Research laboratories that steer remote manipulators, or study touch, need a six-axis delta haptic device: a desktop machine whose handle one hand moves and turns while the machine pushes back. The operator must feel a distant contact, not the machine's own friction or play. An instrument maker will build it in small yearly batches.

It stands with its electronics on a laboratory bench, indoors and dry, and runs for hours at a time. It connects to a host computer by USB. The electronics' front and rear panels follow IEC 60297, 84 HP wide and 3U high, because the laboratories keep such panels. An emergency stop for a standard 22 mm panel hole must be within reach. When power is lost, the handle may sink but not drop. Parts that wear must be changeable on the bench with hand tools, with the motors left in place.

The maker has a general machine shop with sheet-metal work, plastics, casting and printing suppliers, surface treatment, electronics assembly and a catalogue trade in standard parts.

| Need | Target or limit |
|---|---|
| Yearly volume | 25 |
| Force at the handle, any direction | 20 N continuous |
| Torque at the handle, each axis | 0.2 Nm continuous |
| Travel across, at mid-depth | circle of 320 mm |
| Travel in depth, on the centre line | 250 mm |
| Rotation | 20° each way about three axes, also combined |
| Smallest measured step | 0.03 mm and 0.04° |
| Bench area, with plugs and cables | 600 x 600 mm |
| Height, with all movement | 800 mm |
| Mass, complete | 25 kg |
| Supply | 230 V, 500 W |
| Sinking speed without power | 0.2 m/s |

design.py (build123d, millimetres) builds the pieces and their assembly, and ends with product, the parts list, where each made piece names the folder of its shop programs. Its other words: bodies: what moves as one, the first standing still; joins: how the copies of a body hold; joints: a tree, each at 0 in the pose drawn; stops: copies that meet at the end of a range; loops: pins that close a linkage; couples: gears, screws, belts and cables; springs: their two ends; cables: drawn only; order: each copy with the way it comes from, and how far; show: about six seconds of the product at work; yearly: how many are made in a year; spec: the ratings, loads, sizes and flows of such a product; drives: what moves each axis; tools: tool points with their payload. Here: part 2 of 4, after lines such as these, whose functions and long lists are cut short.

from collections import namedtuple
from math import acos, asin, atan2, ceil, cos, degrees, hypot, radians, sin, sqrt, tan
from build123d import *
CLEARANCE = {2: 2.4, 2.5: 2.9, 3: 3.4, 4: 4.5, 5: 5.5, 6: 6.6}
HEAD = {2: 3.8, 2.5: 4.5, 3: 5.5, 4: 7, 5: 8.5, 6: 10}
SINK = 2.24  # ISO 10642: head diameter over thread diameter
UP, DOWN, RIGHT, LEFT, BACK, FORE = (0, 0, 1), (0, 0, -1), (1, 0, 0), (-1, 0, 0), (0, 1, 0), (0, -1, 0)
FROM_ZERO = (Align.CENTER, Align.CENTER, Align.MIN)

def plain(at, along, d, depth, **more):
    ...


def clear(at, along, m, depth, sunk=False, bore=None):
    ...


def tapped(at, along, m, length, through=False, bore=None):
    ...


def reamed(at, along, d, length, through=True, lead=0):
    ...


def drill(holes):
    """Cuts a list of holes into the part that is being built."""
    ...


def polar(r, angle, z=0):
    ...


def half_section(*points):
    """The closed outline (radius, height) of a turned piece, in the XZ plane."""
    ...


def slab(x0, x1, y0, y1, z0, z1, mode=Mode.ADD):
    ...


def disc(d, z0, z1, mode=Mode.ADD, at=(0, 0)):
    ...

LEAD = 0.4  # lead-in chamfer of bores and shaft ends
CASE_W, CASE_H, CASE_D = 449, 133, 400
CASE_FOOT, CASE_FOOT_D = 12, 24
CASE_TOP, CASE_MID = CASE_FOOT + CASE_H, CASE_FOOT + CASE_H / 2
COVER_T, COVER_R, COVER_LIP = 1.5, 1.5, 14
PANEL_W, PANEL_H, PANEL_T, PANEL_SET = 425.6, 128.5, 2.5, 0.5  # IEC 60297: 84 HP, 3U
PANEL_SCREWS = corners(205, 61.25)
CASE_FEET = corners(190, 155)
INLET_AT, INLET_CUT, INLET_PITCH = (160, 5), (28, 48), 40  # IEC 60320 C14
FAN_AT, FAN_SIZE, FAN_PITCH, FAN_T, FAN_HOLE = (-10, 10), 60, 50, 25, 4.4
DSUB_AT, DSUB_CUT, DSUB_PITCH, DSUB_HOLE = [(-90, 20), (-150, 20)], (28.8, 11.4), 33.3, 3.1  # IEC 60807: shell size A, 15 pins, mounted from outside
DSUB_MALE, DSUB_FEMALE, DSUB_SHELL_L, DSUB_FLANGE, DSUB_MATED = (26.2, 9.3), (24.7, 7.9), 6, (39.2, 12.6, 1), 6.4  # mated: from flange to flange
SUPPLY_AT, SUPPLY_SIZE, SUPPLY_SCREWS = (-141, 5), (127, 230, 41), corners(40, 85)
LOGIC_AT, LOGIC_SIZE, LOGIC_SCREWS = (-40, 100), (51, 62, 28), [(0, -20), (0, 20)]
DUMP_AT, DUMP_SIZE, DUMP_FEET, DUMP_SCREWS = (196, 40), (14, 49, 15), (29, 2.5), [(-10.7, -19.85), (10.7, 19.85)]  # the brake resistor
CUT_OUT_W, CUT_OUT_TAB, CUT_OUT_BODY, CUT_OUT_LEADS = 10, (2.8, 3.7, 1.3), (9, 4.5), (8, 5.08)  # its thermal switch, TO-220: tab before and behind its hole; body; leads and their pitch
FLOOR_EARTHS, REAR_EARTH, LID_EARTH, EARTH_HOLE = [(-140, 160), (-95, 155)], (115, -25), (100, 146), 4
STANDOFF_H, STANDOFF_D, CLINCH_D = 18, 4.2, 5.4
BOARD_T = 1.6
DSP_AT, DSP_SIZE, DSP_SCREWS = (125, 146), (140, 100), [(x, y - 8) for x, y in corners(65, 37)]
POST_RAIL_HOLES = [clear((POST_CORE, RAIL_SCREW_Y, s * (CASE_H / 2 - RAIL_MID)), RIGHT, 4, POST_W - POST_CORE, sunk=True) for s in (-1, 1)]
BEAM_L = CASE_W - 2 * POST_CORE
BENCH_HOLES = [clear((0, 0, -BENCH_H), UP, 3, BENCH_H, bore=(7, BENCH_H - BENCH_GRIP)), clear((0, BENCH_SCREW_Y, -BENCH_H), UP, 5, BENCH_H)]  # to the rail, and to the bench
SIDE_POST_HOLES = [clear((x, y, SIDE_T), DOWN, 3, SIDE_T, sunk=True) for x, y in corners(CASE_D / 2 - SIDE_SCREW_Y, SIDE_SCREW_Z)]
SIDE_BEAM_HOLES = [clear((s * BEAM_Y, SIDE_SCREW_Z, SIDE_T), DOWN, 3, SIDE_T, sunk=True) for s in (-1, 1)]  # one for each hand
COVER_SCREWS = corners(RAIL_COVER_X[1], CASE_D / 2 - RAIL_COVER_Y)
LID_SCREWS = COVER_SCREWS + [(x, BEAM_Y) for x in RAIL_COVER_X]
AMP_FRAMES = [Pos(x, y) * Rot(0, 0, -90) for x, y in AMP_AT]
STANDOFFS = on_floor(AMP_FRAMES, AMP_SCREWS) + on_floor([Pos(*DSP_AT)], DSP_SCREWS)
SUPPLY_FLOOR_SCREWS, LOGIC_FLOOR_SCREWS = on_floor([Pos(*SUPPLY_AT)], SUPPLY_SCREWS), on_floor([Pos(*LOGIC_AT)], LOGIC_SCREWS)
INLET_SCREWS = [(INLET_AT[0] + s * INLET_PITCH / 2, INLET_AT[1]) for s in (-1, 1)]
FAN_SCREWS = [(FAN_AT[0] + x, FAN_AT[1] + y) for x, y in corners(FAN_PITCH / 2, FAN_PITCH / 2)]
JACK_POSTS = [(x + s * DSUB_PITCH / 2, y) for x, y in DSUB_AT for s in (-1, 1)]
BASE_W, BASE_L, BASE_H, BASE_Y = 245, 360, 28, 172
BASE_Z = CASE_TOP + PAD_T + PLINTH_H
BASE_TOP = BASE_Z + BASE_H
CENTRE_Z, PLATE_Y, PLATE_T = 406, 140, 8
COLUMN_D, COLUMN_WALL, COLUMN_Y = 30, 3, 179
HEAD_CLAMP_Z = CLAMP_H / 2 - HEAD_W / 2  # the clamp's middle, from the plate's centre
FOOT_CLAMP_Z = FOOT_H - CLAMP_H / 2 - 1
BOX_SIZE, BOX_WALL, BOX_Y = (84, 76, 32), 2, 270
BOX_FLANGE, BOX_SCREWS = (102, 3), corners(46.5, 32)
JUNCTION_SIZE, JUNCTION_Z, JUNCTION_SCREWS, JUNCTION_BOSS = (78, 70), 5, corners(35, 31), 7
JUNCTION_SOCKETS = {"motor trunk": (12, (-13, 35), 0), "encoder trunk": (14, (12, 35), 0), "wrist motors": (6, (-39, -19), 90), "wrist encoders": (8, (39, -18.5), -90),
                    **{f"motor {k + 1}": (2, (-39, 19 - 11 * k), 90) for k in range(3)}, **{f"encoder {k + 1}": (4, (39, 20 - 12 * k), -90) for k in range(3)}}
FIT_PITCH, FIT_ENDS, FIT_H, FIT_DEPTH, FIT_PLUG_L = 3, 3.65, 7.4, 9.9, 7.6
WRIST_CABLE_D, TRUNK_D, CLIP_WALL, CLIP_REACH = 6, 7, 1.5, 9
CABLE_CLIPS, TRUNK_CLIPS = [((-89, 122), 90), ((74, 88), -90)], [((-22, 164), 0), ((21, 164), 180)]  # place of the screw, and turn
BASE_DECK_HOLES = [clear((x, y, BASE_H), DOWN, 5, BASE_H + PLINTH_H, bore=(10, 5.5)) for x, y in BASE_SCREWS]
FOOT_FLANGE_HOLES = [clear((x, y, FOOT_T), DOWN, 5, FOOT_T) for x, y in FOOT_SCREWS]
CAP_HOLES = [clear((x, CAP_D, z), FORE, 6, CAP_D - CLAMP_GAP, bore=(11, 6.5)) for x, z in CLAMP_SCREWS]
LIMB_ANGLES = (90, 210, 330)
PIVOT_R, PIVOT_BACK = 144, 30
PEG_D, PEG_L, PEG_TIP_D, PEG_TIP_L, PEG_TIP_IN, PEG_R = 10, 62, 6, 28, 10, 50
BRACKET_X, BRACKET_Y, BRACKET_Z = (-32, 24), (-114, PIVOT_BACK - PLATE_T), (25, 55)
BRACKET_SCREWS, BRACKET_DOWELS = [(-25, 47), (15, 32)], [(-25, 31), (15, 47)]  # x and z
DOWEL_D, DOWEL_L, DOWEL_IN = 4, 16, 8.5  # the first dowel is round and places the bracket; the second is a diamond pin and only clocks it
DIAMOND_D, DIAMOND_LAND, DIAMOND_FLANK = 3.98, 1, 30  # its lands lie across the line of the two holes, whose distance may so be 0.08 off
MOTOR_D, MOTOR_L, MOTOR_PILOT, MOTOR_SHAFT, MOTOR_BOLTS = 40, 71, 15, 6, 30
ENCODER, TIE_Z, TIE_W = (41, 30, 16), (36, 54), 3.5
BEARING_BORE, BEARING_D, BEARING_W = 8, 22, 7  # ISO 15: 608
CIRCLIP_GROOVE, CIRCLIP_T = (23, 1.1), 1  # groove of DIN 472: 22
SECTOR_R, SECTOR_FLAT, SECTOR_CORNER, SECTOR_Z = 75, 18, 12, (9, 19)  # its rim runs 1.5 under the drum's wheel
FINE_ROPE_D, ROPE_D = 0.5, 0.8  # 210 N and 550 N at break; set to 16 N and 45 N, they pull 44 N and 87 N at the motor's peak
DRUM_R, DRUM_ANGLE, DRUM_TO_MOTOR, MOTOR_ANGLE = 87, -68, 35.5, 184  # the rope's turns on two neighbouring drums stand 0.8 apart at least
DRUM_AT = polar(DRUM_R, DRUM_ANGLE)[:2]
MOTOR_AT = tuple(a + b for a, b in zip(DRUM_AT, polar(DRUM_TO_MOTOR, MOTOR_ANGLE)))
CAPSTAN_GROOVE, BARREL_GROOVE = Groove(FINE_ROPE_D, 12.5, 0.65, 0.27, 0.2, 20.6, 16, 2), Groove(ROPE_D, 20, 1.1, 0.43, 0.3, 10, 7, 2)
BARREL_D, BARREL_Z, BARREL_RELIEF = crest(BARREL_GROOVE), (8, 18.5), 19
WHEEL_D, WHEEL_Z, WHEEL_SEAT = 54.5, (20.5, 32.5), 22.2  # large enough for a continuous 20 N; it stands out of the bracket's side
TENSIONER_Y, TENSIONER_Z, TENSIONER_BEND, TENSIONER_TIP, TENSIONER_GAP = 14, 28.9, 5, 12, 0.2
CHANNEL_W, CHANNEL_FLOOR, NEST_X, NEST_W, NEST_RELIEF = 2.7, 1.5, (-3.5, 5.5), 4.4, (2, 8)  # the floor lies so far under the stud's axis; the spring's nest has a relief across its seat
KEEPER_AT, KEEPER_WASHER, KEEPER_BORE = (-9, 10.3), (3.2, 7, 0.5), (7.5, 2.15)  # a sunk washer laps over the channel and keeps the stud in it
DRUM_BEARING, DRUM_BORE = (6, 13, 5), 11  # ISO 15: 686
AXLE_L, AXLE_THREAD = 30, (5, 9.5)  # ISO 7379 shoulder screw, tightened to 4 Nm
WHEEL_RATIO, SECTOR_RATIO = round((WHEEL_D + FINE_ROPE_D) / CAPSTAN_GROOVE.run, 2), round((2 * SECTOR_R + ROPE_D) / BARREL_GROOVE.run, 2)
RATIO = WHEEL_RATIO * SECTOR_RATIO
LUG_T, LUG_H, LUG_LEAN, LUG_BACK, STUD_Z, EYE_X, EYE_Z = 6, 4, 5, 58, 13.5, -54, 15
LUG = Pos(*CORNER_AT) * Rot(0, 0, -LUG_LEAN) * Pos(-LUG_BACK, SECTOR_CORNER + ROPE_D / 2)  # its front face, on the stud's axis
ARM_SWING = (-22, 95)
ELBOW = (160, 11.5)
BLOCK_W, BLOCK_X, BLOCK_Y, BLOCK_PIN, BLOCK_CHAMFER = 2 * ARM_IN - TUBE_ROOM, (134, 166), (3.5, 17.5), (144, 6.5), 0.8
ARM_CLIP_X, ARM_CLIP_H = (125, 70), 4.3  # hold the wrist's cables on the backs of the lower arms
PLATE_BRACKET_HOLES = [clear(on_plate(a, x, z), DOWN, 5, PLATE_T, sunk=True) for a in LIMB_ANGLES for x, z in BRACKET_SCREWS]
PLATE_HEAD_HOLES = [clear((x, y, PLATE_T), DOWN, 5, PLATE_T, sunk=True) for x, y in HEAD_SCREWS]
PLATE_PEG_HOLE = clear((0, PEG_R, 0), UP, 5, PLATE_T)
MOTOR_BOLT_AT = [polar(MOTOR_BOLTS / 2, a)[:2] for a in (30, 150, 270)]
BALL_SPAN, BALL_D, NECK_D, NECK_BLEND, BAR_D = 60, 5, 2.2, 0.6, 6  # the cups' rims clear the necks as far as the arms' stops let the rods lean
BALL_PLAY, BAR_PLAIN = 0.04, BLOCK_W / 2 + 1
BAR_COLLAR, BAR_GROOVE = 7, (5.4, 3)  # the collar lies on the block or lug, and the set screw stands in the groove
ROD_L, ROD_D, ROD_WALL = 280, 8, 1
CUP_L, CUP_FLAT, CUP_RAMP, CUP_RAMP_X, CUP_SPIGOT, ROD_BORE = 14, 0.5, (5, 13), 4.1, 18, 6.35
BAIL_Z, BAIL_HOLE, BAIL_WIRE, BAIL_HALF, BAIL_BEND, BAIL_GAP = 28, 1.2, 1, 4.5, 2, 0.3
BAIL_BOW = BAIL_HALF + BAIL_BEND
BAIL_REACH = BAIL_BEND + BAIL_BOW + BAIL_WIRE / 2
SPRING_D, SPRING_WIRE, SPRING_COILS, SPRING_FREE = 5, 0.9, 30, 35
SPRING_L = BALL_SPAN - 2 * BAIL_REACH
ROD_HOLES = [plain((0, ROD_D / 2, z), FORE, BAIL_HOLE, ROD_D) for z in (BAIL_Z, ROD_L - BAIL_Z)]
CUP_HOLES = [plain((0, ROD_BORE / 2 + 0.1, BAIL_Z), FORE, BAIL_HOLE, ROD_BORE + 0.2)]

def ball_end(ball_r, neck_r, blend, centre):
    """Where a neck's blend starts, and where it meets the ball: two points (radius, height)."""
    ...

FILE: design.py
def make_crossbar():
    r, z = (BALL_D - BALL_PLAY) / 2, BALL_SPAN / 2
    neck, meet = ball_end(r, NECK_D / 2, NECK_BLEND, z)
    with BuildPart() as bar:
        for plane, root in ((Plane.XZ, BAR_D), (Plane.XZ.rotated((180, 0, 0)), BAR_COLLAR)):
            with BuildSketch(plane):
                with BuildLine():
                    Polyline((0, z + r), (0, BAR_PLAIN), (root / 2, BAR_PLAIN), neck)
                    RadiusArc(neck, meet, NECK_BLEND)
                    ThreePointArc(meet, (r, z), (0, z + r))
                make_face()
            revolve(axis=Axis.Z)
        (floor, edge), shank, collar = (size / 2 for size in BAR_GROOVE), BAR_D / 2, BAR_COLLAR / 2
        revolve(half_section((0, -BAR_PLAIN), (collar, -BAR_PLAIN), (collar, -BLOCK_W / 2), (shank, -BLOCK_W / 2), (shank, -edge), (floor, -edge),
                             (floor, edge), (shank, edge), (shank, BAR_PLAIN), (0, BAR_PLAIN)), Axis.Z)
    return bar.part


def make_rod():
    with BuildPart() as rod:
        disc(ROD_D, CUP_L, ROD_L - CUP_L)
        disc(ROD_D - 2 * ROD_WALL, 0, ROD_L, Mode.SUBTRACT)
        for z in (CUP_L, ROD_L - CUP_L - CUP_SPIGOT - 1):
            disc(ROD_BORE, z, z + CUP_SPIGOT + 1, Mode.SUBTRACT)
        drill(ROD_HOLES)
    return rod.part


def cup_blank():
    r, spigot, end = ROD_D / 2, ROD_BORE / 2 + 0.03, CUP_L + CUP_SPIGOT
    with BuildSketch(Plane.XZ, mode=Mode.PRIVATE) as section:
        with BuildLine():
            Polyline((r, 0), (r, CUP_L), (spigot, CUP_L), (spigot, end - LEAD), (spigot - LEAD, end), (0, end), (0, -r))
            RadiusArc((r, 0), (0, -r), r)
        make_face()
    return section.sketch


def make_ball_cup():
    r = ROD_D / 2
    with BuildPart() as cup:
        revolve(cup_blank(), Axis.Z)
        with BuildSketch(Plane.XZ):  # cut back, so that the rod can lean toward the crossbar
            Polygon((CUP_FLAT, -2 * r), (2 * r, -2 * r), (2 * r, CUP_RAMP[1]), (CUP_RAMP_X, CUP_RAMP[1]), (CUP_FLAT, CUP_RAMP[0]), align=None)
        extrude(amount=ROD_D, both=True, mode=Mode.SUBTRACT)
        Sphere(BALL_D / 2, rotation=(0, 90, 0), mode=Mode.SUBTRACT)
        drill([plain((0, 0, 0), RIGHT, BALL_D, r), *CUP_HOLES])
    return cup.part


def make_bail():
    """A D of wire: its base lies along y in the rod's cross hole, in which it swings; its bow points along x."""
    with BuildPart() as bail:
        with BuildLine() as path:
            edge = Line((0, BAIL_GAP), (0, BAIL_HALF))
            for radius, turn in ((BAIL_BEND, 90), (BAIL_BOW, 180), (BAIL_BEND, 90)):
                edge = JernArc(edge @ 1, edge % 1, radius, -turn)
            Line(edge @ 1, (0, -BAIL_GAP))
        with BuildSketch(Plane((0, BAIL_GAP, 0), z_dir=BACK)):
            Circle(BAIL_WIRE / 2)
        sweep(path=path.wire())
    return bail.part


def make_tie_spring():
    with BuildPart() as spring:
        disc(SPRING_D, 0, SPRING_L)
        Hole(SPRING_D / 2 - SPRING_WIRE)
    return spring.part


# ---------------------------------------------------------------- platform and wrist
# Their frame: the origin in the middle of the six balls, x to the right, y up, z toward the user.
PLATFORM_R, PLATFORM_HUB, PLATFORM_T, LUG_D, LUG_FRONT = 50, 60, 6, 12, 8
WRIST_PILOT, WRIST_SCREWS, WRIST_DOWEL = 20, [(0, 25), (-24, -4), (24, -4)], (17, 17)
BODY_T, BODY_TOP, BODY_FOOT, BODY_SPIGOT, RIB_T, RIB_Z = 6, 38, 24, -4, 4, 22
WRIST_AXIS_Z, WRIST_LEAN = 17, 35
WRIST_FACES = [(-43.5, 20), (43.5, 20), (-10, -18)]  # where each gearhead's face stands
WRIST_AIMS = [WRIST_LEAN - 90, -90 - WRIST_LEAN, 90]  # the way that its shaft points
MOUNT_W, MOUNT_T, MOUNT_SCREW = 26, 6, (10, 3.5)
GEAR_D, GEAR_L, GEAR_PILOT, GEAR_BOLTS, GEAR_SHAFT = 22, 19, 10, 17, 4
SMALL_MOTOR_D, SMALL_MOTOR_L, SMALL_ENCODER_L = 26, 29, 10
CRANK_R, CRANK_HUB, CRANK_TIP, CRANK_Z = 12, 12, 9, (6.5, 11.5)
# A crank stops short of its dead centres on hardened pins in its mount, 1.5 diameters or more from its edges; the lower crank stops one way with its tip on the wrist body
CRANK_STOP_R, CRANK_STOPS, CRANK_STOP_PIN = 9, ((27, 241), (153, 299), (126,)), (2, 10)
STOP_SLEEVE = (2.05, 5, 4.5)  # on the lower crank's pin, which stands clear of a screw
CRANK_ANGLES, CRANK_SWINGS = (133, 47, 6), ((-61, 63), (-63, 61), (-38, 55))  # the swings give the knob 20 degrees about all three axes at once
EYE_BALL, EYE_HALF, EYE_D, EYE_W, EYE_SHANK, EYE_L, LINK_INSET = 6, 4.5, 8.4, 2.4, 4, 13, 7
KNOB_Z, KNOB_D, KNOB_SPAN, KNOB_WALL, KNOB_EDGE, KNOB_CROWN = 55, 70, (-1, 23), 1.5, 4, 1  # the ball lies at the rim, so that the links clear it
KNOB_FLOOR, KNOB_SEAT, KNOB_BOLTS = 19.5, 20.3, 10
PIVOT_BALL, POST_NECK, POST_BLEND, POST_SHANK, POST_SPIGOT, POST_TAPER = 12, 4.5, 1.2, 8, 6, (35, 43)
STAR_D, STAR_Z, STAR_NOSE, STAR_FINGER, STAR_REACH, STAR_STUD_Z, STAR_ANGLES = 24, (-4.5, 3.5), 20, 4, 14, -2.5, (106, 74, 195)
SOCKET_D, SOCKET_DEPTH, SOCKET_SPLIT, SEAT_HOLE, CAP_FLANGE, CAP_BOLTS, CAP_MOUTH = 15, 7, 0.2, 7, (24, 2.5), 19, 10.3
TILT_STOP = 29  # the cap's cone then lies along the post's neck, and its lip is still free
HOUSING_D, HOUSING_Z, HOUSING_ROOM, HOUSING_SCREW_X = 38, (-31, -PLATFORM_T), (24, 14), 15.5
# The wrist's harness is made in one piece, with a moulded splice, and laid in from above: each cable lies in a rubber bush in a notch, and the platform squeezes the bush shut
TRUNK_PORTS, LEAD_PORTS, TRUNK_BUSH, LEAD_BUSH = (235, 305), (150, 30, 270), (WRIST_CABLE_D, 8), (3, 5)  # angles; cable and notch
BUSH_L, BUSH_SQUEEZE, BUSH_CLAMP = 7, 0.2, 0.3
HOUSING_PORTS = [(a, TRUNK_BUSH) for a in TRUNK_PORTS] + [(a, LEAD_BUSH) for a in LEAD_PORTS]
port_z = lambda bush: HOUSING_Z[1] - bush[1] / 2 + BUSH_CLAMP
LEG_D, LEG_REACH, LEG_Z, LEG_STUD, LEG_FOOT = 10, 101, -25, 11, 14
LEG_SEAT, LEG_THREAD, LEG_RELIEF = HOUSING_D / 2 - 1, 6, (4.6, 2)

MOUNTS = [Location(Plane((*face, WRIST_AXIS_Z), x_dir=polar(1, aim + 90), z_dir=polar(1, aim))) for face, aim in zip(WRIST_FACES, WRIST_AIMS)]
MOUNT_FOOT = BODY_T - WRIST_AXIS_Z
GEAR_BOLT_AT = [polar(GEAR_BOLTS / 2, a)[:2] for a in (0, 90, 180)]
MOUNT_MOTOR_HOLES = [clear((x, y, MOUNT_T), DOWN, 2, MOUNT_T, sunk=True) for x, y in GEAR_BOLT_AT]
MOUNT_HOLES = (MOUNT_MOTOR_HOLES + [reamed((0, 0, MOUNT_T), DOWN, GEAR_PILOT + 0.02, MOUNT_T)]
               + [reamed(polar(CRANK_STOP_R, a, MOUNT_T), DOWN, CRANK_STOP_PIN[0] + 0.02, MOUNT_T) for stops in CRANK_STOPS for a in stops]  # for all three places
               + [tapped((s * MOUNT_SCREW[0], MOUNT_FOOT, MOUNT_SCREW[1]), BACK, 2.5, 5.6) for s in (-1, 1)])
BODY_MOUNT_HOLES = [clear((*tuple((m * Pos(s * MOUNT_SCREW[0], 0, MOUNT_SCREW[1])).position)[:2], 0), UP, 2.5, BODY_T, bore=(5, 2.7)) for m in MOUNTS for s in (-1, 1)]
BODY_HOLES = (BODY_MOUNT_HOLES + [tapped((x, y, 0), UP, 4, BODY_T, through=True) for x, y in WRIST_SCREWS]
              + [reamed((*WRIST_DOWEL, 0), UP, 2.98, BODY_T), reamed((0, 0, BODY_SPIGOT), UP, POST_SPIGOT, BODY_T - BODY_SPIGOT)])
PLATFORM_WRIST_HOLES = [clear((x, y, -PLATFORM_T), UP, 4, PLATFORM_T) for x, y in WRIST_SCREWS]
PLATFORM_SET_HOLES = [tapped(polar(PLATFORM_R, a, LUG_FRONT), DOWN, 3, LUG_FRONT - 2, through=True) for a in LIMB_ANGLES]
PLATFORM_HOLES = (PLATFORM_WRIST_HOLES + PLATFORM_SET_HOLES + [reamed((*WRIST_DOWEL, 0), DOWN, 3.02, PLATFORM_T)]
                  + [tapped((s * HOUSING_SCREW_X, 0, 0), DOWN, 3, PLATFORM_T, through=True) for s in (-1, 1)]
                  + [reamed(tuple(Vector(polar(PLATFORM_R, a)) + Vector(polar(BLOCK_W / 2, a + 90))), polar(1, a - 90), BAR_D + 0.02, BLOCK_W, lead=0.2) for a in LIMB_ANGLES])
PEG_SEAT = 3.6
CRANK_HOLES = [reamed((0, 0, CRANK_Z[1]), DOWN, GEAR_SHAFT, CRANK_Z[1] - CRANK_Z[0]), tapped((CRANK_R, 0, CRANK_Z[1]), DOWN, 2, CRANK_Z[1] - CRANK_Z[0], through=True),
               tapped((-CRANK_HUB / 2, 0, sum(CRANK_Z) / 2), RIGHT, 3, CRANK_HUB / 2 - 1, through=True)]
KNOB_BOLT_AT = [polar(KNOB_BOLTS / 2, a)[:2] for a in (0, 120, 240)]
CAP_BOLT_AT = [polar(CAP_BOLTS / 2, a)[:2] for a in (30, 150, 270)]
STAR_HOLES = ([tapped(polar(STAR_REACH, a, STAR_STUD_Z), polar(-1, a), 2, STAR_REACH - SOCKET_D / 2 + 0.2, through=True) for a in STAR_ANGLES]
              + [tapped((x, y, KNOB_SEAT), DOWN, 2, 6) for x, y in KNOB_BOLT_AT] + [tapped((x, y, STAR_Z[0]), UP, 2, 4.5) for x, y in CAP_BOLT_AT])
KNOB_HOLES = [clear((x, y, KNOB_SPAN[1]), DOWN, 2, KNOB_SPAN[1] - KNOB_SEAT, sunk=True) for x, y in KNOB_BOLT_AT]
CAP_BACK = STAR_Z[0] - CAP_FLANGE[1]
BALL_CAP_HOLES = [clear((x, y, CAP_BACK), UP, 2, CAP_FLANGE[1], sunk=True) for x, y in CAP_BOLT_AT]
POST_HOLES_WRIST = [tapped((0, 0, BODY_SPIGOT + 0.5), UP, 4, 10)]
HOUSING_SCREW_HOLES = [clear((s * HOUSING_SCREW_X, 0, HOUSING_Z[0]), UP, 3, HOUSING_Z[1] - HOUSING_Z[0]) for s in (-1, 1)]
HOUSING_HOLES = HOUSING_SCREW_HOLES + [tapped((0, -HOUSING_D / 2, LEG_Z), BACK, LEG_THREAD, LEG_STUD + 2.5, bore=(LEG_D + 0.2, HOUSING_D / 2 - LEG_SEAT))]


def make_platform():
    with BuildPart() as platform:
        with BuildSketch() as outline:
            Circle(PLATFORM_HUB / 2)
            with PolarLocations(0, 3, start_angle=LIMB_ANGLES[0]):
                Rectangle(PLATFORM_R + LUG_D / 2, BLOCK_W, align=(Align.MIN, Align.CENTER))
            fillet([v for v in outline.vertices() if abs(hypot(v.X, v.Y) - PLATFORM_HUB / 2) < 0.01 and abs(v.Y) > 1], 8)
            Circle(WRIST_PILOT / 2 + 0.01, mode=Mode.SUBTRACT)
        extrude(amount=-PLATFORM_T)
        with BuildSketch():
            with PolarLocations(PLATFORM_R, 3, start_angle=LIMB_ANGLES[0]):
                Rectangle(LUG_D, BLOCK_W)
        extrude(amount=LUG_FRONT)
        with Locations((0, PEG_R, -PLATFORM_T)):  # seat for the calibration tip
            Cone(PEG_SEAT / 2, 0, PEG_SEAT / 2, align=FROM_ZERO, mode=Mode.SUBTRACT)
        drill(PLATFORM_HOLES)
    return platform.part


def make_wrist_body():
    def on_wall(along, inward):
        return tuple((MOUNTS[0] * Pos(along, 0, inward)).position)[:2]

    def ridge(inward, y):
        return on_wall((y - on_wall(0, inward)[1]) / sin(radians(WRIST_LEAN)), inward)

    both = lambda left: [*left, *[(-x, y) for x, y in reversed(left)]]
    edge = MOUNT_W / 2
    with BuildPart() as body:
        with BuildSketch():
            Polygon(*both([ridge(0, BODY_TOP), on_wall(-edge, 0), on_wall(-edge, MOUNT_T + 2), (-BODY_FOOT - 2, WRIST_FACES[2][1])]), align=None)
        extrude(amount=BODY_T)
        with BuildSketch() as rib:
            Polygon(*both([ridge(0, BODY_TOP), on_wall(edge + 0.1, 0), on_wall(edge + 0.1, RIB_T), ridge(RIB_T, BODY_TOP - RIB_T)]), align=None)
            fillet(rib.vertices().filter_by_position(Axis.Y, BODY_TOP - RIB_T - 0.01, BODY_TOP - RIB_T + 0.01), 8)
        extrude(amount=RIB_Z)
        disc(WRIST_PILOT - 0.02, BODY_SPIGOT, 0)
        chamfer(body.edges().group_by(Axis.Z)[0], LEAD)
        drill(BODY_HOLES)
    return body.part


def make_wrist_mount():
    with BuildPart() as mount:
        with BuildSketch():
            Circle(MOUNT_W / 2)
            split(bisect_by=Plane.XZ, keep=Keep.BOTTOM)
            Rectangle(MOUNT_W, -MOUNT_FOOT, align=(Align.CENTER, Align.MAX))
        extrude(amount=MOUNT_T)
        drill(MOUNT_HOLES)
    return mount.part


def make_crank():
    flank = degrees(acos((CRANK_HUB - CRANK_TIP) / 2 / CRANK_R))
    with BuildPart() as crank:
        with BuildSketch(Plane.XY.offset(CRANK_Z[0])):
            Circle(CRANK_HUB / 2)
            with Locations((CRANK_R, 0)):
                Circle(CRANK_TIP / 2)
            tip = lambda a: Vector(CRANK_R, 0) + Vector(polar(CRANK_TIP / 2, a))
            Polygon(polar(CRANK_HUB / 2, -flank), tip(-flank), tip(flank), polar(CRANK_HUB / 2, flank), align=None)
        extrude(amount=CRANK_Z[1] - CRANK_Z[0])
        drill(CRANK_HOLES)
    return crank.part


def make_centre_post():
    r, spigot, foot = (PIVOT_BALL - BALL_PLAY) / 2, POST_SPIGOT / 2 - 0.01, BODY_SPIGOT + 0.5
    neck, meet = ball_end(r, POST_NECK / 2, POST_BLEND, KNOB_Z)
    with BuildPart() as post:
        with BuildSketch(Plane.XZ):
            with BuildLine():
                Polyline((0, KNOB_Z + r), (0, foot), (spigot - LEAD, foot), (spigot, foot + LEAD), (spigot, BODY_T), (POST_SHANK / 2, BODY_T),
                         (POST_SHANK / 2, POST_TAPER[0]), (POST_NECK / 2, POST_TAPER[1]), neck)
                RadiusArc(neck, meet, POST_BLEND)
                ThreePointArc(meet, (r, KNOB_Z), (0, KNOB_Z + r))
            make_face()
        revolve(axis=Axis.Z)
        drill(POST_HOLES_WRIST)
    return post.part


def make_output_plate():
    with BuildPart() as star:
        with BuildSketch(Plane.XY.offset(STAR_Z[0])):
            Circle(STAR_D / 2)
            for angle in STAR_ANGLES:
                with PolarLocations(0, 1, start_angle=angle):
                    Rectangle(STAR_REACH, STAR_FINGER, align=(Align.MIN, Align.CENTER))
            Polygon((0, 0), *[(Rot(0, 0, a) * Pos(STAR_REACH, s * STAR_FINGER / 2)).position for a, s in ((STAR_ANGLES[1], 1), (STAR_ANGLES[0], -1))], align=None)  # joins the upper two
        extrude(amount=STAR_Z[1] - STAR_Z[0])
        disc(STAR_NOSE - 0.04, 0, KNOB_SEAT)
        chamfer(star.edges().group_by(Axis.Z)[-1], LEAD)
        disc(SOCKET_D + 0.02, STAR_Z[0], SOCKET_DEPTH, Mode.SUBTRACT)
        drill(STAR_HOLES)
    return star.part


def make_ball_seat():
    with BuildPart() as seat:
        disc(SOCKET_D - 0.04, SOCKET_SPLIT, SOCKET_DEPTH)
        chamfer(seat.edges().group_by(Axis.Z)[-1], LEAD)
        Sphere(PIVOT_BALL / 2, mode=Mode.SUBTRACT)
        Hole(SEAT_HOLE / 2)
    return seat.part


def make_ball_cap():
    cone = lambda z: (POST_NECK / 2 - z * sin(radians(TILT_STOP))) / cos(radians(TILT_STOP))
    with BuildPart() as cap:
        disc(SOCKET_D - 0.04, STAR_Z[0], -SOCKET_SPLIT)
        chamfer(cap.edges().group_by(Axis.Z)[-1], LEAD)
        disc(CAP_FLANGE[0], CAP_BACK, STAR_Z[0])
        Sphere(PIVOT_BALL / 2, mode=Mode.SUBTRACT)
        Hole(CAP_MOUTH / 2)
        revolve(half_section((0, 0), (cone(0), 0), (cone(CAP_BACK), CAP_BACK), (0, CAP_BACK)), Axis.Z, mode=Mode.SUBTRACT)
        drill(BALL_CAP_HOLES)
    return cap.part


def make_knob():
    r, (z0, z1), seat = KNOB_D / 2, KNOB_SPAN, STAR_NOSE / 2
    with BuildPart() as knob:
        with BuildSketch(Plane.XZ) as section:
            with BuildLine():
                Polyline((r, z1 - KNOB_CROWN), (r, z0 + LEAD), (r - LEAD, z0), (r - KNOB_WALL, z0), (r - KNOB_WALL, KNOB_FLOOR - 2), (r - KNOB_WALL - 2, KNOB_FLOOR),
                         (seat, KNOB_FLOOR), (seat, KNOB_SEAT), (0, KNOB_SEAT), (0, z1), (seat, z1))
                TangentArc((seat, z1), (r, z1 - KNOB_CROWN), tangent=(1, 0))
            make_face()
            fillet(section.vertices().group_by(Axis.X)[-1].sort_by(Axis.Y)[-1], KNOB_EDGE)
        revolve(axis=Axis.Z)
        drill(KNOB_HOLES)
    return knob.part


def make_connector_housing():
    z0, z1 = HOUSING_Z
    with BuildPart() as housing:
        disc(HOUSING_D, z0, z1)
        chamfer(housing.edges().group_by(Axis.Z)[0], LEAD)
        disc(HOUSING_ROOM[0], z1 - HOUSING_ROOM[1], z1, Mode.SUBTRACT)
        for angle, bush in HOUSING_PORTS:
            with BuildSketch(Plane((0, 0, port_z(bush)), x_dir=UP, z_dir=polar(1, angle))):
                Circle(bush[1] / 2)
                Rectangle(bush[1], bush[1], align=(Align.MIN, Align.CENTER))
            extrude(amount=HOUSING_D, mode=Mode.SUBTRACT)
        drill(HOUSING_HOLES)
    return housing.part


LEG_L = LEG_REACH - LEG_SEAT


def make_rest_leg():
    r, foot, stud, (neck, relief) = LEG_D / 2, LEG_FOOT / 2, LEG_THREAD / 2, LEG_RELIEF
    with BuildPart() as leg:
        revolve(half_section((0, LEG_STUD), (stud - 0.5, LEG_STUD), (stud, LEG_STUD - 0.5), (stud, relief), (neck / 2, relief), (neck / 2, 0), (r, 0),
                             (r, 6 - LEG_L), (foot, 2 - LEG_L), (foot, -LEG_L), (0, -LEG_L)), Axis.Z)
    return leg.part


# ---------------------------------------------------------------- bought parts, to their catalogue sizes
KEY = {2: 1.5, 2.5: 2, 3: 2.5, 4: 3, 5: 4, 6: 5}
BUTTON = {3: (5.7, 1.65, 2), 4: (7.6, 2.2, 2.5), 5: (9.5, 2.75, 3)}
PAN = {2.5: (5, 2.1), 2.9: (5.6, 2.4), 3: (5.6, 2.4)}


def hex_socket(across, top, depth):
    with BuildSketch(Plane.XY.offset(top), mode=Mode.PRIVATE) as socket:
        RegularPolygon(across / 2, 6, major_radius=False)
    extrude(socket.sketch, -depth, mode=Mode.SUBTRACT)


def shank(m, length):
    return (m / 2, 0.12 * m - length), (0.38 * m, -length), (0, -length)


def cap_screw(m, length):
    r = HEAD[m] / 2
    with BuildPart() as screw:
        revolve(half_section((0, m), (r - m / 12, m), (r, 0.9 * m), (r, 0), (m / 2, 0), *shank(m, length)), Axis.Z)
        hex_socket(KEY[m], m, 0.55 * m)
    return screw.part


def sunk_screw(m, length):
    r = SINK * m / 2
    with BuildPart() as screw:
        revolve(half_section((0, 0), (r, 0), (m / 2, m / 2 - r), *shank(m, length)), Axis.Z)
        hex_socket(0.62 * m, 0, 0.44 * m)
    return screw.part


def domed_head(m, length, d, h):
    with BuildSketch(Plane.XZ, mode=Mode.PRIVATE) as section:
        with BuildLine():
            Polyline((d / 2, 0.15 * h), (d / 2, 0), (m / 2, 0), *shank(m, length), (0, h), (0.2 * d, h))
            RadiusArc((0.2 * d, h), (d / 2, 0.15 * h), 0.55 * d)
        make_face()
    return section.sketch


def button_screw(m, length):
    d, h, key = BUTTON[m]
    with BuildPart() as screw:
        revolve(domed_head(m, length, d, h), Axis.Z)
        hex_socket(key, h, 0.6 * h)
    return screw.part


def pan_screw(m, length):
    d, h = PAN[m]
    with BuildPart() as screw:
        revolve(domed_head(m, length, d, h), Axis.Z)
        with Locations((0, 0, h)), PolarLocations(0, 2, angular_range=180):
            Box(d / 2, d / 8, h, mode=Mode.SUBTRACT)
    return screw.part


# Screws with a captive lock washer: the screw, its head's standard, the washer's kind, and by thread its diameter and thickness
Sems = namedtuple("Sems", "screw head washer sizes")
SEMS = {"DIN6900-4": Sems(button_screw, "ISO 7380", "serrated", {3: (6, 0.4), 4: (8, 0.5)}), "DIN6900-5": Sems(cap_screw, "ISO 4762", "conical", {4: (9, 1)})}


def sems_screw(kind, m, length):
    """The washer stands on z = 0."""
    (d, t), bare = kind.sizes[m], kind.screw(m, length)
    with BuildPart() as screw:
        with Locations((0, 0, t)):
            add(bare)
        disc(d, 0, t)
    return screw.part


def set_screw(m, length):
    with BuildPart() as screw:
        revolve(half_section((0, 0), (m / 2, 0), *shank(m, length)), Axis.Z)
        hex_socket(m / 2, 0, 0.39 * length)
    return screw.part


def nut(m, across, h, collar=0, flange=None):
    with BuildPart() as part:
        with BuildSketch():
            RegularPolygon(across / 2, 6, major_radius=False)
        extrude(amount=h)
        if collar:
            disc(0.94 * across, h, h + collar)
        if flange:
            disc(flange[0], 0, flange[1])
        Hole(m / 2)
    return part.part


def ring(bore, outside, h):
    with BuildPart() as part:
        disc(outside, 0, h)
        Hole(bore / 2)
    return part.part


def pin(d, length, z=0):
    with BuildPart() as part:
        disc(d, z, z + length)
        chamfer(part.edges().filter_by(GeomType.CIRCLE), d / 10)
    return part.part


def make_diamond_pin():
    """Its round shank starts at z = 0; its head's two lands lie on the x axis."""
    blank, edge = pin(DOWEL_D, DOWEL_L), sqrt(DIAMOND_D**2 - DIAMOND_LAND**2) / 2
    across = DIAMOND_LAND / 2 + edge * tan(radians(DIAMOND_FLANK))
    along = across / tan(radians(DIAMOND_FLANK))
    with BuildSketch(mode=Mode.PRIVATE) as head:
        Polygon((along, 0), (0, across), (-along, 0), (0, -across), align=None)
        Circle(DIAMOND_D / 2, mode=Mode.INTERSECT)
    with BuildPart() as part:
        add(blank)
        with BuildSketch(Plane.XY.offset(DOWEL_IN)):
            Circle(DOWEL_D)
            add(head.sketch, mode=Mode.SUBTRACT)
        extrude(amount=DOWEL_L - DOWEL_IN, mode=Mode.SUBTRACT)
    return part.part


def turned(*points):
    with BuildPart() as part:
        revolve(half_section(*points), Axis.Z)
    return part.part


def rubber_foot(d, h, bore=0):
    return turned((bore / 2, 0), (d / 2, 0), (0.42 * d, -h), (bore / 2, -h))


def make_case_foot():
    r = CASE_FOOT_D / 2
    return turned((2.2, 0), (r, 0), (r - 2, -CASE_FOOT), (4.5, -CASE_FOOT), (4.5, -6), (2.2, -6))


def make_race(size, inside, outer):
    (bore, outside, w), (land, bead, half, rim) = size, inside
    r, shield = outside / 2, (land + 0.1) / 2
    with BuildPart() as race:
        if outer:
            revolve(half_section((shield, 0.3), (r - rim, 0.3), (r - rim, 0), (r, 0), (r, w), (r - rim, w), (r - rim, w - 0.3), (shield, w - 0.3)), Axis.Z)
            disc(bead + 0.1, w / 2 - half - 0.05, w / 2 + half + 0.05, Mode.SUBTRACT)
        else:
            disc(land, 0, w)
            disc(bead, w / 2 - half, w / 2 + half)
            Hole(bore / 2)
    return race.part


PIVOT_RACES, DRUM_RACES = ((BEARING_BORE, BEARING_D, BEARING_W), (12.5, 13.8, 1.5, 1.6)), (DRUM_BEARING, (8.2, 9.5, 1, 0.8))


def make_drum_axle():
    """Its shoulder starts at z = 0."""
    m, length = AXLE_THREAD
    with BuildPart() as axle:
        revolve(half_section((0, -4.5), (4.6, -4.5), (5, -4.1), (5, 0), (2.99, 0), (2.99, AXLE_L), (m / 2, AXLE_L), (m / 2, AXLE_L + length - 0.6), (m / 2 - 0.6, AXLE_L + length), (0, AXLE_L + length)), Axis.Z)
        hex_socket(3, -2, 2.5)
    return axle.part


def make_rope_stud(m, length, across, shank_d, shank_l):
    """The thread's tip is at z = 0."""
    with BuildPart() as stud:
        disc(m, 0, length)
        with BuildSketch(Plane.XY.offset(length)):
            RegularPolygon(across / 2, 6, major_radius=False)
        extrude(amount=3)
        disc(shank_d, length, length + shank_l)
    return stud.part


def make_cable_tie(d, w):
    with BuildPart() as tie:
        disc(d + 2, 0, w)
        slab(-d / 2 - 1.5 * w, 0, -0.6 * w, 0.6 * w, -0.2 * w, 1.2 * w)
        Hole(d / 2)
    return tie.part


def make_circlip():
    with BuildPart() as clip:
        disc(CIRCLIP_GROOVE[0], 0, CIRCLIP_T)
        Hole(9.2)
        slab(0, BEARING_D, -2.5, 2.5, 0, CIRCLIP_T, Mode.SUBTRACT)
    return clip.part


def make_arm_motor():
    with BuildPart() as motor:
        disc(MOTOR_D, 0, MOTOR_L - 6)
        disc(MOTOR_D - 6, MOTOR_L - 6, MOTOR_L)
        chamfer(motor.edges().filter_by(GeomType.CIRCLE).group_by(SortBy.RADIUS)[-1], 0.8)
        disc(MOTOR_PILOT, -2, 0)
        slab(-24, -15, -4, 4, MOTOR_L - 12, MOTOR_L - 3)  # keyed socket of the winding
        with BuildSketch(Plane.XY.offset(MOTOR_L - 6)):  # brush covers
            with GridLocations(0, MOTOR_D - 7, 1, 2):
                RectangleRounded(12, 5, 1)
        extrude(amount=5)
        disc(MOTOR_SHAFT + 0.04, -2, 30, Mode.SUBTRACT)
        for at in MOTOR_BOLT_AT:
            disc(3, 0, 6.5, Mode.SUBTRACT, at)
    return motor.part


def make_arm_encoder():
    length, width, height = ENCODER
    with BuildPart() as encoder:
        with BuildSketch(Plane.XY.offset(MOTOR_L)):
            Circle(width / 2)
            Rectangle(length - width / 2, width, align=(Align.MAX, Align.CENTER))
        extrude(amount=height)
        chamfer(encoder.edges().group_by(Axis.Z)[-1], 1)
        slab(width / 2 - length - 3, 0, -7, 7, MOTOR_L + 4, MOTOR_L + 12)  # keyed socket
    return encoder.part


def flatted_shaft(d, z0, z1, flat):
    with BuildPart() as shaft:
        disc(d, z0, z1)
        slab(d / 2 - 0.5, d, -d, d, *flat, Mode.SUBTRACT)
    return shaft.part


def make_wrist_gearhead():
    g, r = GEAR_D / 2, SMALL_MOTOR_D / 2 - 1
    with BuildPart() as gearhead:
        revolve(half_section((0, 2), (GEAR_PILOT / 2, 2), (GEAR_PILOT / 2, 0), (g, 0), (g, -2), (r, -3), (r, -GEAR_L), (0, -GEAR_L)), Axis.Z)
        disc(GEAR_SHAFT + 0.04, -12, 2, Mode.SUBTRACT)
        for at in GEAR_BOLT_AT:
            disc(2, -5, 0, Mode.SUBTRACT, at)
    return gearhead.part


def make_wrist_motor():
    with BuildPart() as motor:
        disc(SMALL_MOTOR_D, -GEAR_L - SMALL_MOTOR_L, -GEAR_L)
        chamfer(motor.edges().filter_by(GeomType.CIRCLE), 0.6)
        r, seam = SMALL_MOTOR_D / 2, 4 - GEAR_L - SMALL_MOTOR_L  # of the brush cover
        revolve(half_section((r, seam - 0.4), (r, seam + 0.4), (r - 0.4, seam)), Axis.Z, mode=Mode.SUBTRACT)
    return motor.part


def make_wrist_encoder():
    top, r = -GEAR_L - SMALL_MOTOR_L, SMALL_MOTOR_D / 2
    with BuildPart() as encoder:
        disc(SMALL_MOTOR_D, top - SMALL_ENCODER_L, top)
        chamfer(encoder.edges().filter_by(GeomType.CIRCLE), 0.8)
        disc(0.45 * SMALL_MOTOR_D, top - SMALL_ENCODER_L - 1.5, top)  # cap over the shaft's end
        slab(-5, 5, -r - 3, 0, top - 8, top - 2)  # keyed socket of motor and encoder
    return encoder.part

def make_rod_end_ball():
    with BuildPart() as ball:
        Sphere(EYE_BALL / 2)
        disc(3, -EYE_HALF, EYE_HALF)
        Hole(1.02)
    return ball.part


def make_rod_end_eye():
    """The eye lies in the XY plane; its shank points along x."""
    with BuildPart() as eye:
        disc(EYE_D, -EYE_W / 2, EYE_W / 2)
        slab(0, 6, -1.6, 1.6, -EYE_W / 2, EYE_W / 2)
        with Locations(Plane.YZ):
            disc(EYE_SHANK, 5.5, EYE_L)
            disc(2.5, LINK_INSET - 1, EYE_L, Mode.SUBTRACT)
        Sphere(EYE_BALL / 2 + 0.02, mode=Mode.SUBTRACT)
    return eye.part


def make_rope_eye():
    with BuildPart() as eye:
        disc(6, 0, 0.8)
        slab(-7, -2, -1, 1, 0, 0.8)
        Hole(1.6)
    return eye.part


def make_supply(size, screws, m):
    w, d, h = size
    with BuildPart() as supply:
        slab(-w / 2, w / 2, -d / 2, d / 2, 0, h)
        slab(-w / 2 + 2, w / 2, d / 2 - 12, d / 2, h / 2, h, Mode.SUBTRACT)  # terminal strip
        for at in screws:
            disc(m, 0, 6, Mode.SUBTRACT, at)
    return supply.part


def make_inlet():
    with BuildPart() as inlet:
        with BuildSketch():
            RectangleRounded(INLET_PITCH + 8, INLET_CUT[1] + 4, 4)
            with GridLocations(INLET_PITCH, 0, 2, 1):
                Circle(CLEARANCE[3] / 2, mode=Mode.SUBTRACT)
        extrude(amount=2.5)
        with BuildSketch():
            RectangleRounded(INLET_CUT[0] - 0.4, INLET_CUT[1] - 0.4, 2)
        extrude(amount=-28)
        slab(-12, 12, -21, -5, -14, 2.5, Mode.SUBTRACT)  # socket
        slab(-9, 9, 10, 21, 2.5, 5.5)  # rocker
        slab(-11, 11, -2, 6, 2.5, 3.5)  # fuse drawer
    return inlet.part


def make_fan():
    with BuildPart() as fan:
        with BuildSketch():
            RectangleRounded(FAN_SIZE, FAN_SIZE, 4)
            Circle(FAN_SIZE / 2 - 1.5, mode=Mode.SUBTRACT)
            Circle(13)
            with PolarLocations(20, 7):
                Rectangle(18, 4)
            with GridLocations(FAN_PITCH, FAN_PITCH, 2, 2):
                Circle(FAN_HOLE / 2, mode=Mode.SUBTRACT)
        extrude(amount=-FAN_T)
    return fan.part


def dsub_shell(male, way):
    with BuildSketch(mode=Mode.PRIVATE) as shell:
        RectangleRounded(*(DSUB_MALE if male else DSUB_FEMALE), 2.5)
        if male:
            RectangleRounded(DSUB_FEMALE[0] + 0.5, DSUB_FEMALE[1] + 0.4, 2.5, mode=Mode.SUBTRACT)
    extrude(shell.sketch, way * DSUB_SHELL_L)


def make_dsub_socket(male):
    """z = 0 is the flange's face."""
    w, h, t = DSUB_FLANGE
    with BuildPart() as socket:
        slab(-w / 2, w / 2, -h / 2, h / 2, -t, 0)
        with BuildSketch():
            RectangleRounded(DSUB_CUT[0] - 1.4, DSUB_CUT[1] - 0.7, 2)
        extrude(amount=-10)
        dsub_shell(male, 1)
        with GridLocations(DSUB_PITCH, 0, 2, 1):
            Hole(DSUB_HOLE / 2)
    return socket.part


def make_dsub_plug(male):
    """z = 0 is the flange's face."""
    with BuildPart() as plug:
        with BuildSketch(Plane.XZ):
            Polygon((20, 0), (20, 6), (13.2, 6), (13.2, 21), (6, 33), (-6, 33), (-13.2, 21), (-13.2, 6), (-20, 6), (-20, 0), align=None)
        extrude(amount=7, both=True)
        dsub_shell(male, -1)
        with GridLocations(DSUB_PITCH, 0, 2, 1):
            Hole(1.6)
    return plug.part


def make_jack_post():
    with BuildPart() as post:
        with BuildSketch():
            RegularPolygon(2.5, 6, major_radius=False, rotation=30)
        extrude(amount=DSUB_MATED)
        disc(3, -8, 0)
        disc(3, 1, DSUB_MATED, Mode.SUBTRACT)
    return post.part


fit_half = lambda poles: (FIT_ENDS + FIT_PITCH * poles / 2) / 2


def make_fit_socket(poles):
    """It lies on z = 0, with its mouth at y = 0."""
    half = fit_half(poles)
    with BuildPart() as socket:
        slab(-half, half, -FIT_DEPTH, 0, 0, FIT_H)
        slab(0.8 - half, half - 0.8, -6.6, 0, 0.8, FIT_H - 0.8, Mode.SUBTRACT)
        with BuildSketch(Plane.YZ):  # the latch's ramp
            Polygon((-3, FIT_H), (-0.5, FIT_H), (-3, FIT_H + 1), align=None)
        extrude(amount=0.7, both=True)
    return socket.part


def make_fit_plug(poles):
    half = fit_half(poles)
    with BuildPart() as plug:
        slab(-half, half, 0, FIT_PLUG_L, 0, FIT_H)
        slab(0.85 - half, half - 0.85, -6.4, 0, 0.85, FIT_H - 0.85)
        with BuildSketch(Plane.YZ.offset(-1.7)), Locations((0, FIT_H)):  # the latch
            Polygon((2, 0), (3, 0), (3, 1.4), (FIT_PLUG_L, 1.4), (FIT_PLUG_L, 2.3), (-4.5, 2.3), (-4.5, 1.4), (-3.05, 0.5), (-3.05, 1.4), (2, 1.4), align=None)
        extrude(amount=3.4)
    return plug.part


def make_brake_resistor():
    (w, length, h), (across, t) = DUMP_SIZE, DUMP_FEET
    with BuildPart() as resistor:
        slab(-w / 2, w / 2, -length / 2, length / 2, 0, h)
        for x, y in DUMP_SCREWS:
            slab(*sorted((0, across / 2 * x / abs(x))), y - 5, y + 5, 0, t)
            with Locations(Plane((0, 0, h / 2), z_dir=(0, y, 0))):  # terminal
                disc(2.5, 0, length / 2 + 10)
        drill([plain((x, y, t), DOWN, 3.2, t) for x, y in DUMP_SCREWS])
    return resistor.part


def make_thermal_switch():
    """The tab's hole is on the z axis; the leads point along -x."""
    (nose, back, tab), (length, h), (lead, pitch), half = CUT_OUT_TAB, CUT_OUT_BODY, CUT_OUT_LEADS, CUT_OUT_W / 2
    with BuildPart() as switch:
        slab(-back, nose, -half, half, 0, tab)
        slab(-back - length, -back, -half, half, 0, h)
        for y in (-pitch / 2, pitch / 2):
            slab(-back - length - lead, -back - length, y - 0.4, y + 0.4, h / 2, h / 2 + 0.5)
        Hole(1.8)
    return switch.part


def make_stop_body():
    return turned((0, -42), (10.5, -42), (10.5, -14), (11, -14), (11, 0), (15, 0), (15, 2), (13, 4), (13, 11), (0, 11))


def make_stop_cap():
    with BuildPart() as cap:
        revolve(half_section((0, 11), (13, 11), (14, 14), (14, 33), (12, 36), (9, 36), (8, 35.4), (0, 35.4)), Axis.Z)
        with PolarLocations(14.6, 16), Locations((0, 0, 17)):
            Cylinder(1.2, 20, align=FROM_ZERO, mode=Mode.SUBTRACT)
    return cap.part


def make_push_button():
    return turned((0, -30), (8, -30), (8, -14), (9.5, -14), (9.5, 0), (11, 0), (11, 0.8), (9, 2.5), (7.2, 2.5), (7.2, 1.6), (6.8, 1.6), (6.8, 2.8), (0, 3.2))


def make_lamp():
    return turned((0, -16), (3, -16), (3, 0), (4, 0), (3.6, 2), (2, 2), (1.8, 3.4), (0, 4))


def make_cable_clip(d):
    r = d / 2 + CLIP_WALL
    with BuildPart() as clip:
        with BuildSketch(Plane.XZ):
            with Locations((-5, 0)):
                Rectangle(CLIP_REACH + 5, CLIP_WALL, align=Align.MIN)
            with Locations((CLIP_REACH, r)):
                Circle(r)
                Circle(d / 2 - 0.1, mode=Mode.SUBTRACT)
        extrude(amount=4, both=True)
        Hole(CLEARANCE[3] / 2)
    return clip.part


def make_arm_clip():
    with BuildPart() as clip:
        slab(-6, 6, -5, 5, 0, 1)
        with BuildSketch(Plane.YZ):
            with Locations((0, ARM_CLIP_H)):
                Circle(ARM_CLIP_H - 0.1)
                Circle(WRIST_CABLE_D / 2 + 0.1, mode=Mode.SUBTRACT)
                Rectangle(4, ARM_CLIP_H, align=(Align.CENTER, Align.MIN), mode=Mode.SUBTRACT)
        extrude(amount=3, both=True)
    return clip.part


def make_wrist_splice():
    d, top = HOUSING_ROOM[0] - 0.4, HOUSING_Z[1] - 0.1
    return turned((0, HOUSING_Z[1] - HOUSING_ROOM[1]), (d / 2, HOUSING_Z[1] - HOUSING_ROOM[1]), (d / 2, top), (5, top), (5, top - 3.5), (0, top - 3.5))  # a recess for the centre screw


def make_bush(bore, notch):
    return ring(bore, notch + BUSH_SQUEEZE, BUSH_L)


# ---------------------------------------------------------------- where everything stands
PLATFORM_AT = Vector(102, -83, 492)
PIVOT_Y = PLATE_Y + PIVOT_BACK
SIDES = (-1, 1)
FACING = Rot(90, 0, 0)  # z toward the user


def spot(frame, *point):
    return (frame * Pos(*point)).position


def way(frame, direction):
    return spot(frame, *direction) - frame.position


def seat(frame, at, along, inset=0):
    """Where a screw stands whose shank points along a hole."""
    return frame * Location(Plane(Vector(at) + Vector(along) * inset, z_dir=-Vector(along)))


def seats(frames, holes):
    return [seat(f, h.at, h.along, h.bore[1] if h.bore else 0) for f in frames for h in holes]


CASE = Pos(0, CASE_D / 2, CASE_FOOT)
BENCH_BLOCKS = [CASE * Pos(*p) for p in COVER_SCREWS[2:]]
LID = Pos(0, CASE_D / 2, CASE_TOP) * Rot(0, 180, 0)
POSTS = [Pos(x * CASE_W / 2, y, CASE_MID) * Rot(*turn) for x, y, turn in ((-1, 0, (0, 0, 0)), (1, 0, (0, 180, 0)), (-1, CASE_D, (180, 0, 0)), (1, CASE_D, (0, 0, 180)))]
RAILS = [Pos(0, y, z) * Rot(*turn) for y, z, turn in ((0, CASE_TOP, (0, 0, 0)), (0, CASE_FOOT, (0, 180, 0)), (CASE_D, CASE_TOP, (0, 0, 180)), (CASE_D, CASE_FOOT, (180, 0, 0)))]
SIDE_PANELS = [Location(Plane((s * BEAM_L / 2, CASE_D / 2, CASE_MID), x_dir=(0, s, 0), z_dir=(s, 0, 0))) for s in SIDES]
FRONT = Pos(0, PANEL_SET + PANEL_T, CASE_MID) * FACING
REAR = Pos(0, CASE_D - PANEL_SET - PANEL_T, CASE_MID) * Rot(0, 0, 180) * FACING
AMPS = [CASE * f * Pos(0, 0, STANDOFF_H) for f in AMP_FRAMES]
DSP = CASE * Pos(*DSP_AT, STANDOFF_H)
SUPPLY, LOGIC = CASE * Pos(*SUPPLY_AT, COVER_T), CASE * Pos(*LOGIC_AT, COVER_T)
DUMP = CASE * Pos(*DUMP_AT, COVER_T)
CUT_OUT = DUMP * Pos(*DUMP_SCREWS[0], DUMP_FEET[1])
DSUBS = [REAR * Pos(*at, PANEL_T + DSUB_FLANGE[2]) for at in DSUB_AT]
JACKS = [REAR * Pos(*at, PANEL_T + DSUB_FLANGE[2]) for at in JACK_POSTS]
EARTHS = [*[CASE * Pos(*p, COVER_T) for p in FLOOR_EARTHS], REAR * Pos(*REAR_EARTH) * Rot(180, 0, 0), LID * Pos(*LID_EARTH, COVER_T)]  # on the sheets' inside
EARTH_SHEETS = (COVER_T, COVER_T, PANEL_T, COVER_T)

BASE = Pos(0, BASE_Y, BASE_Z)
FOOT = Pos(0, COLUMN_Y, BASE_TOP)
FOOT_CAP = FOOT * Pos(0, 0, FOOT_CLAMP_Z) * Rot(0, 0, 180)
COLUMN_HEAD = Pos(0, COLUMN_Y, CENTRE_Z)
HEAD_CAP = COLUMN_HEAD * Pos(0, 0, HEAD_CLAMP_Z)
BOX = Pos(0, BOX_Y, BASE_TOP)
JUNCTION = {name: BOX * Pos(*at, JUNCTION_Z + BOARD_T) * Rot(0, 0, turn) for name, (_, at, turn) in JUNCTION_SOCKETS.items()}
FIT_POLES = sorted({poles for poles, *_ in JUNCTION_SOCKETS.values()})
FITS = {n: [JUNCTION[name] for name, (poles, *_) in JUNCTION_SOCKETS.items() if poles == n] for n in FIT_POLES}
CLIPS = [BASE * Pos(*at, BASE_H) * Rot(0, 0, turn) for at, turn in CABLE_CLIPS + TRUNK_CLIPS]
PLATE = Pos(0, PLATE_Y + PLATE_T, CENTRE_Z) * FACING
PEG = PLATE * Pos(0, PEG_R, PLATE_T)
WRIST = Pos(PLATFORM_AT) * FACING
KNOB = WRIST * Pos(0, 0, KNOB_Z)


def limb_frame(origin, radius, angle):
    out, across = way(FACING, polar(1, angle)), way(FACING, polar(1, angle - 90))
    return Location(Plane(Vector(origin) + out * radius, x_dir=out, z_dir=across))


DRIVES = [limb_frame((0, PIVOT_Y, CENTRE_Z), PIVOT_R, a) for a in LIMB_ANGLES]


def arm_angles(platform):
    """The three arms' angles for a place of the platform."""
    angles, arm = [], hypot(*ELBOW)
    for drive, a in zip(DRIVES, LIMB_ANGLES):
        x, y, z = (drive.inverse() * limb_frame(platform, PLATFORM_R, a)).position
        angles.append(degrees(atan2(y, x) - acos((x * x + y * y + z * z + arm * arm - ROD_L**2) / (2 * arm * hypot(x, y))) - atan2(ELBOW[1], ELBOW[0])))
    return angles


POSE = arm_angles(PLATFORM_AT)
ARMS = [drive * Rot(0, 0, angle) for drive, angle in zip(DRIVES, POSE)]
MOTORS = [drive * Pos(*MOTOR_AT) for drive in DRIVES]
DOWEL_AT, DIAMOND_AT = (Vector(x, BRACKET_Y[1] - DOWEL_IN, z) for x, z in BRACKET_DOWELS)
DIAMOND = Location(Plane(DIAMOND_AT, x_dir=(DIAMOND_AT - DOWEL_AT).cross(Vector(BACK)), z_dir=BACK))
LUGS = [arm * LUG * Pos(0, 0, STUD_Z) for arm in ARMS]
# A stage's two ropes cross between its drums, and leave each drum so many degrees beside the line of centres.
FINE_SLANT, SLANT = degrees(acos((WHEEL_D + FINE_ROPE_D + CAPSTAN_GROOVE.run) / 2 / DRUM_TO_MOTOR)), degrees(acos((2 * SECTOR_R + ROPE_D + BARREL_GROOVE.run) / 2 / DRUM_R))
on_barrel = lambda angle: BARREL_GROOVE.dead + (angle - ARM_SWING[0]) * SECTOR_RATIO / 360  # the turns of the lower rope, at an angle of the arm
on_capstan = lambda angle: CAPSTAN_GROOVE.dead + (ARM_SWING[1] - angle) * RATIO / 360
drum_angle = lambda angle: DRUM_ANGLE - SLANT - 360 * on_barrel(angle)
ROTORS = [motor * Rot(0, 0, MOTOR_ANGLE - FINE_SLANT - 360 * on_capstan(angle)) for motor, angle in zip(MOTORS, POSE)]
DRUMS = [drive * Pos(*DRUM_AT) * Rot(0, 0, drum_angle(angle)) for drive, angle in zip(DRIVES, POSE)]
TENSIONERS = [drum * Location(Plane((NEST_X[0], TENSIONER_Y, TENSIONER_Z), x_dir=UP, z_dir=RIGHT)) for drum in DRUMS]  # on the spring's seat
KEEPERS = [drum * Pos(*KEEPER_AT, WHEEL_Z[1] - KEEPER_BORE[1]) for drum in DRUMS]
DRUM_BEARINGS = [drum * Pos(0, 0, z) for drum in DRUMS for z in (BARREL_Z[0], WHEEL_Z[1] - DRUM_BEARING[2])]
ELBOW_BARS = [arm * Pos(*ELBOW) for arm in ARMS]
PLATFORM_BARS = [limb_frame(PLATFORM_AT, PLATFORM_R, a) for a in LIMB_ANGLES]

Rod = namedtuple("Rod", "limb frame elbow wrist inward")


def rod_between(k, side):
    elbow, wrist, inward = spot(ELBOW_BARS[k], 0, 0, side * BALL_SPAN / 2), spot(PLATFORM_BARS[k], 0, 0, side * BALL_SPAN / 2), way(DRIVES[k], (0, 0, -side))
    along = (wrist - elbow).normalized()
    return Rod(k, Location(Plane(elbow, x_dir=inward - along * inward.dot(along), z_dir=along)), elbow, wrist, inward)


RODS = [rod_between(k, side) for k in range(3) for side in SIDES]
CUPS = [rod.frame * end for rod in RODS for end in (Pos(), Pos(0, 0, ROD_L) * Rot(180, 0, 0))]
BAILS = [Location(Plane(spot(rod.frame, 0, 0, z), x_dir=rod.inward, z_dir=rod.inward.cross(way(rod.frame, BACK)))) for rod in RODS for z in (BAIL_Z, ROD_L - BAIL_Z)]
SPRINGS = [Location(Plane(spot(rod.frame, 0, 0, z) + rod.inward * BAIL_REACH, z_dir=rod.inward)) for rod in RODS[::2] for z in (BAIL_Z, ROD_L - BAIL_Z)]

WRIST_MOUNTS = [WRIST * m for m in MOUNTS]
CRANKS = [m * Rot(0, 0, a) for m, a in zip(WRIST_MOUNTS, CRANK_ANGLES)]
CRANK_BALLS = [c * Pos(CRANK_R, 0, CRANK_Z[1] + EYE_HALF) for c in CRANKS]
KNOB_BALLS = [KNOB * Location(Plane(polar(STAR_REACH + EYE_HALF, a, STAR_STUD_Z), z_dir=polar(1, a))) for a in STAR_ANGLES]


def eye_frame(ball, other):
    along, stud = (other.position - ball.position).normalized(), way(ball, UP)
    return Location(Plane(ball.position, x_dir=along, z_dir=stud - along * stud.dot(along)))


EYES = [eye_frame(*pair) for a, b in zip(CRANK_BALLS, KNOB_BALLS) for pair in ((a, b), (b, a))]
LINK_RODS = [round((b.position - a.position).length - 2 * LINK_INSET) for a, b in zip(CRANK_BALLS, KNOB_BALLS)]
LINKS = [Location(Plane((a.position + b.position) / 2, z_dir=b.position - a.position)) * Pos(0, 0, n / 2) for a, b, n in zip(CRANK_BALLS, KNOB_BALLS, LINK_RODS)]
LEG = WRIST * Location(Plane((0, -LEG_SEAT, LEG_Z), z_dir=BACK))
BUSHES = [WRIST * Location(Plane(polar(HOUSING_ROOM[0] / 2, a, port_z(bush)), z_dir=polar(1, a))) for a, bush in HOUSING_PORTS]
from_below = lambda points, z=0: [seat(CASE, (x, y, z), UP) for x, y in points]


# Screws: standard, thread, length and where each stands. Set screws, and all screws on parts that move, go in with thread locker.
# Those with a grip under one diameter stretch too little to stay tight, and carry a captive lock washer.
SCREW_SHAPES = {"ISO4762": cap_screw, "ISO10642": sunk_screw, "ISO7380": button_screw, "ISO7045": pan_screw, "ISO4026": set_screw}
BALL_FRAMES = [b for pair in zip(CRANK_BALLS, KNOB_BALLS) for b in pair]
SCREWS = {
    "Rail screw": ("ISO10642", 4, 16, seats(POSTS, POST_RAIL_HOLES)),
    "Side screw": ("ISO10642", 3, 8, [s for panel, hole in zip(SIDE_PANELS, SIDE_BEAM_HOLES) for s in seats([panel], [*SIDE_POST_HOLES, hole])]),
    "Panel screw": ("ISO7045", 2.5, 8, [f * Pos(x, y, PANEL_T) for f in (FRONT, REAR) for x, y in PANEL_SCREWS]),
    "Floor screw": ("DIN6900-4", 3, 8, from_below(COVER_SCREWS[:2])),
    "Block screw": ("DIN6900-4", 3, 12, seats(BENCH_BLOCKS, BENCH_HOLES[:1])),
    "Lid screw": ("DIN6900-4", 3, 8, [seat(LID, (x, y, 0), UP) for x, y in LID_SCREWS]),
    "Foot screw": ("ISO7380", 4, 10, from_below(CASE_FEET, -6)),
    "Supply screw": ("DIN6900-4", 4, 6, from_below(SUPPLY_FLOOR_SCREWS)),
    "Logic screw": ("DIN6900-4", 3, 6, from_below(LOGIC_FLOOR_SCREWS)),
    "Board screw": ("ISO7045", 3, 6, [CASE * Pos(*p, STANDOFF_H + BOARD_T) for p in STANDOFFS]),
    "Inlet screw": ("ISO7045", 3, 10, [REAR * Pos(*p, PANEL_T + 2.5) for p in INLET_SCREWS]),
    "Fan screw": ("ISO7380", 4, 35, [REAR * Pos(*p, PANEL_T) for p in FAN_SCREWS]),
    "Resistor screw": ("ISO4762", 3, 10, [CUT_OUT * Pos(0, 0, CUT_OUT_TAB[2]), DUMP * Pos(*DUMP_SCREWS[1], DUMP_FEET[1])]),
    "Plug screw": ("ISO4762", 3, 10, [jack * Pos(0, 0, DSUB_MATED + 6) for jack in JACKS]),
    "Base screw": ("ISO4762", 5, 40, seats([BASE], BASE_DECK_HOLES)),
    "Flange screw": ("ISO7380", 5, 20, seats([FOOT], FOOT_FLANGE_HOLES)),
    "Clamp screw": ("ISO4762", 6, 30, seats([FOOT_CAP, HEAD_CAP], CAP_HOLES)),
    "Box screw": ("ISO4762", 3, 8, [BOX * Pos(*p, BOX_FLANGE[1]) for p in BOX_SCREWS]),
    "Clip screw": ("ISO7380", 3, 6, [clip * Pos(0, 0, CLIP_WALL) for clip in CLIPS]),
    "Head screw": ("ISO10642", 5, 16, seats([PLATE], PLATE_HEAD_HOLES)),
    "Post screw": ("ISO4762", 5, 16, seats([PLATE], [PLATE_PEG_HOLE])),
    "Bracket screw": ("ISO10642", 5, 20, seats([PLATE], PLATE_BRACKET_HOLES)),
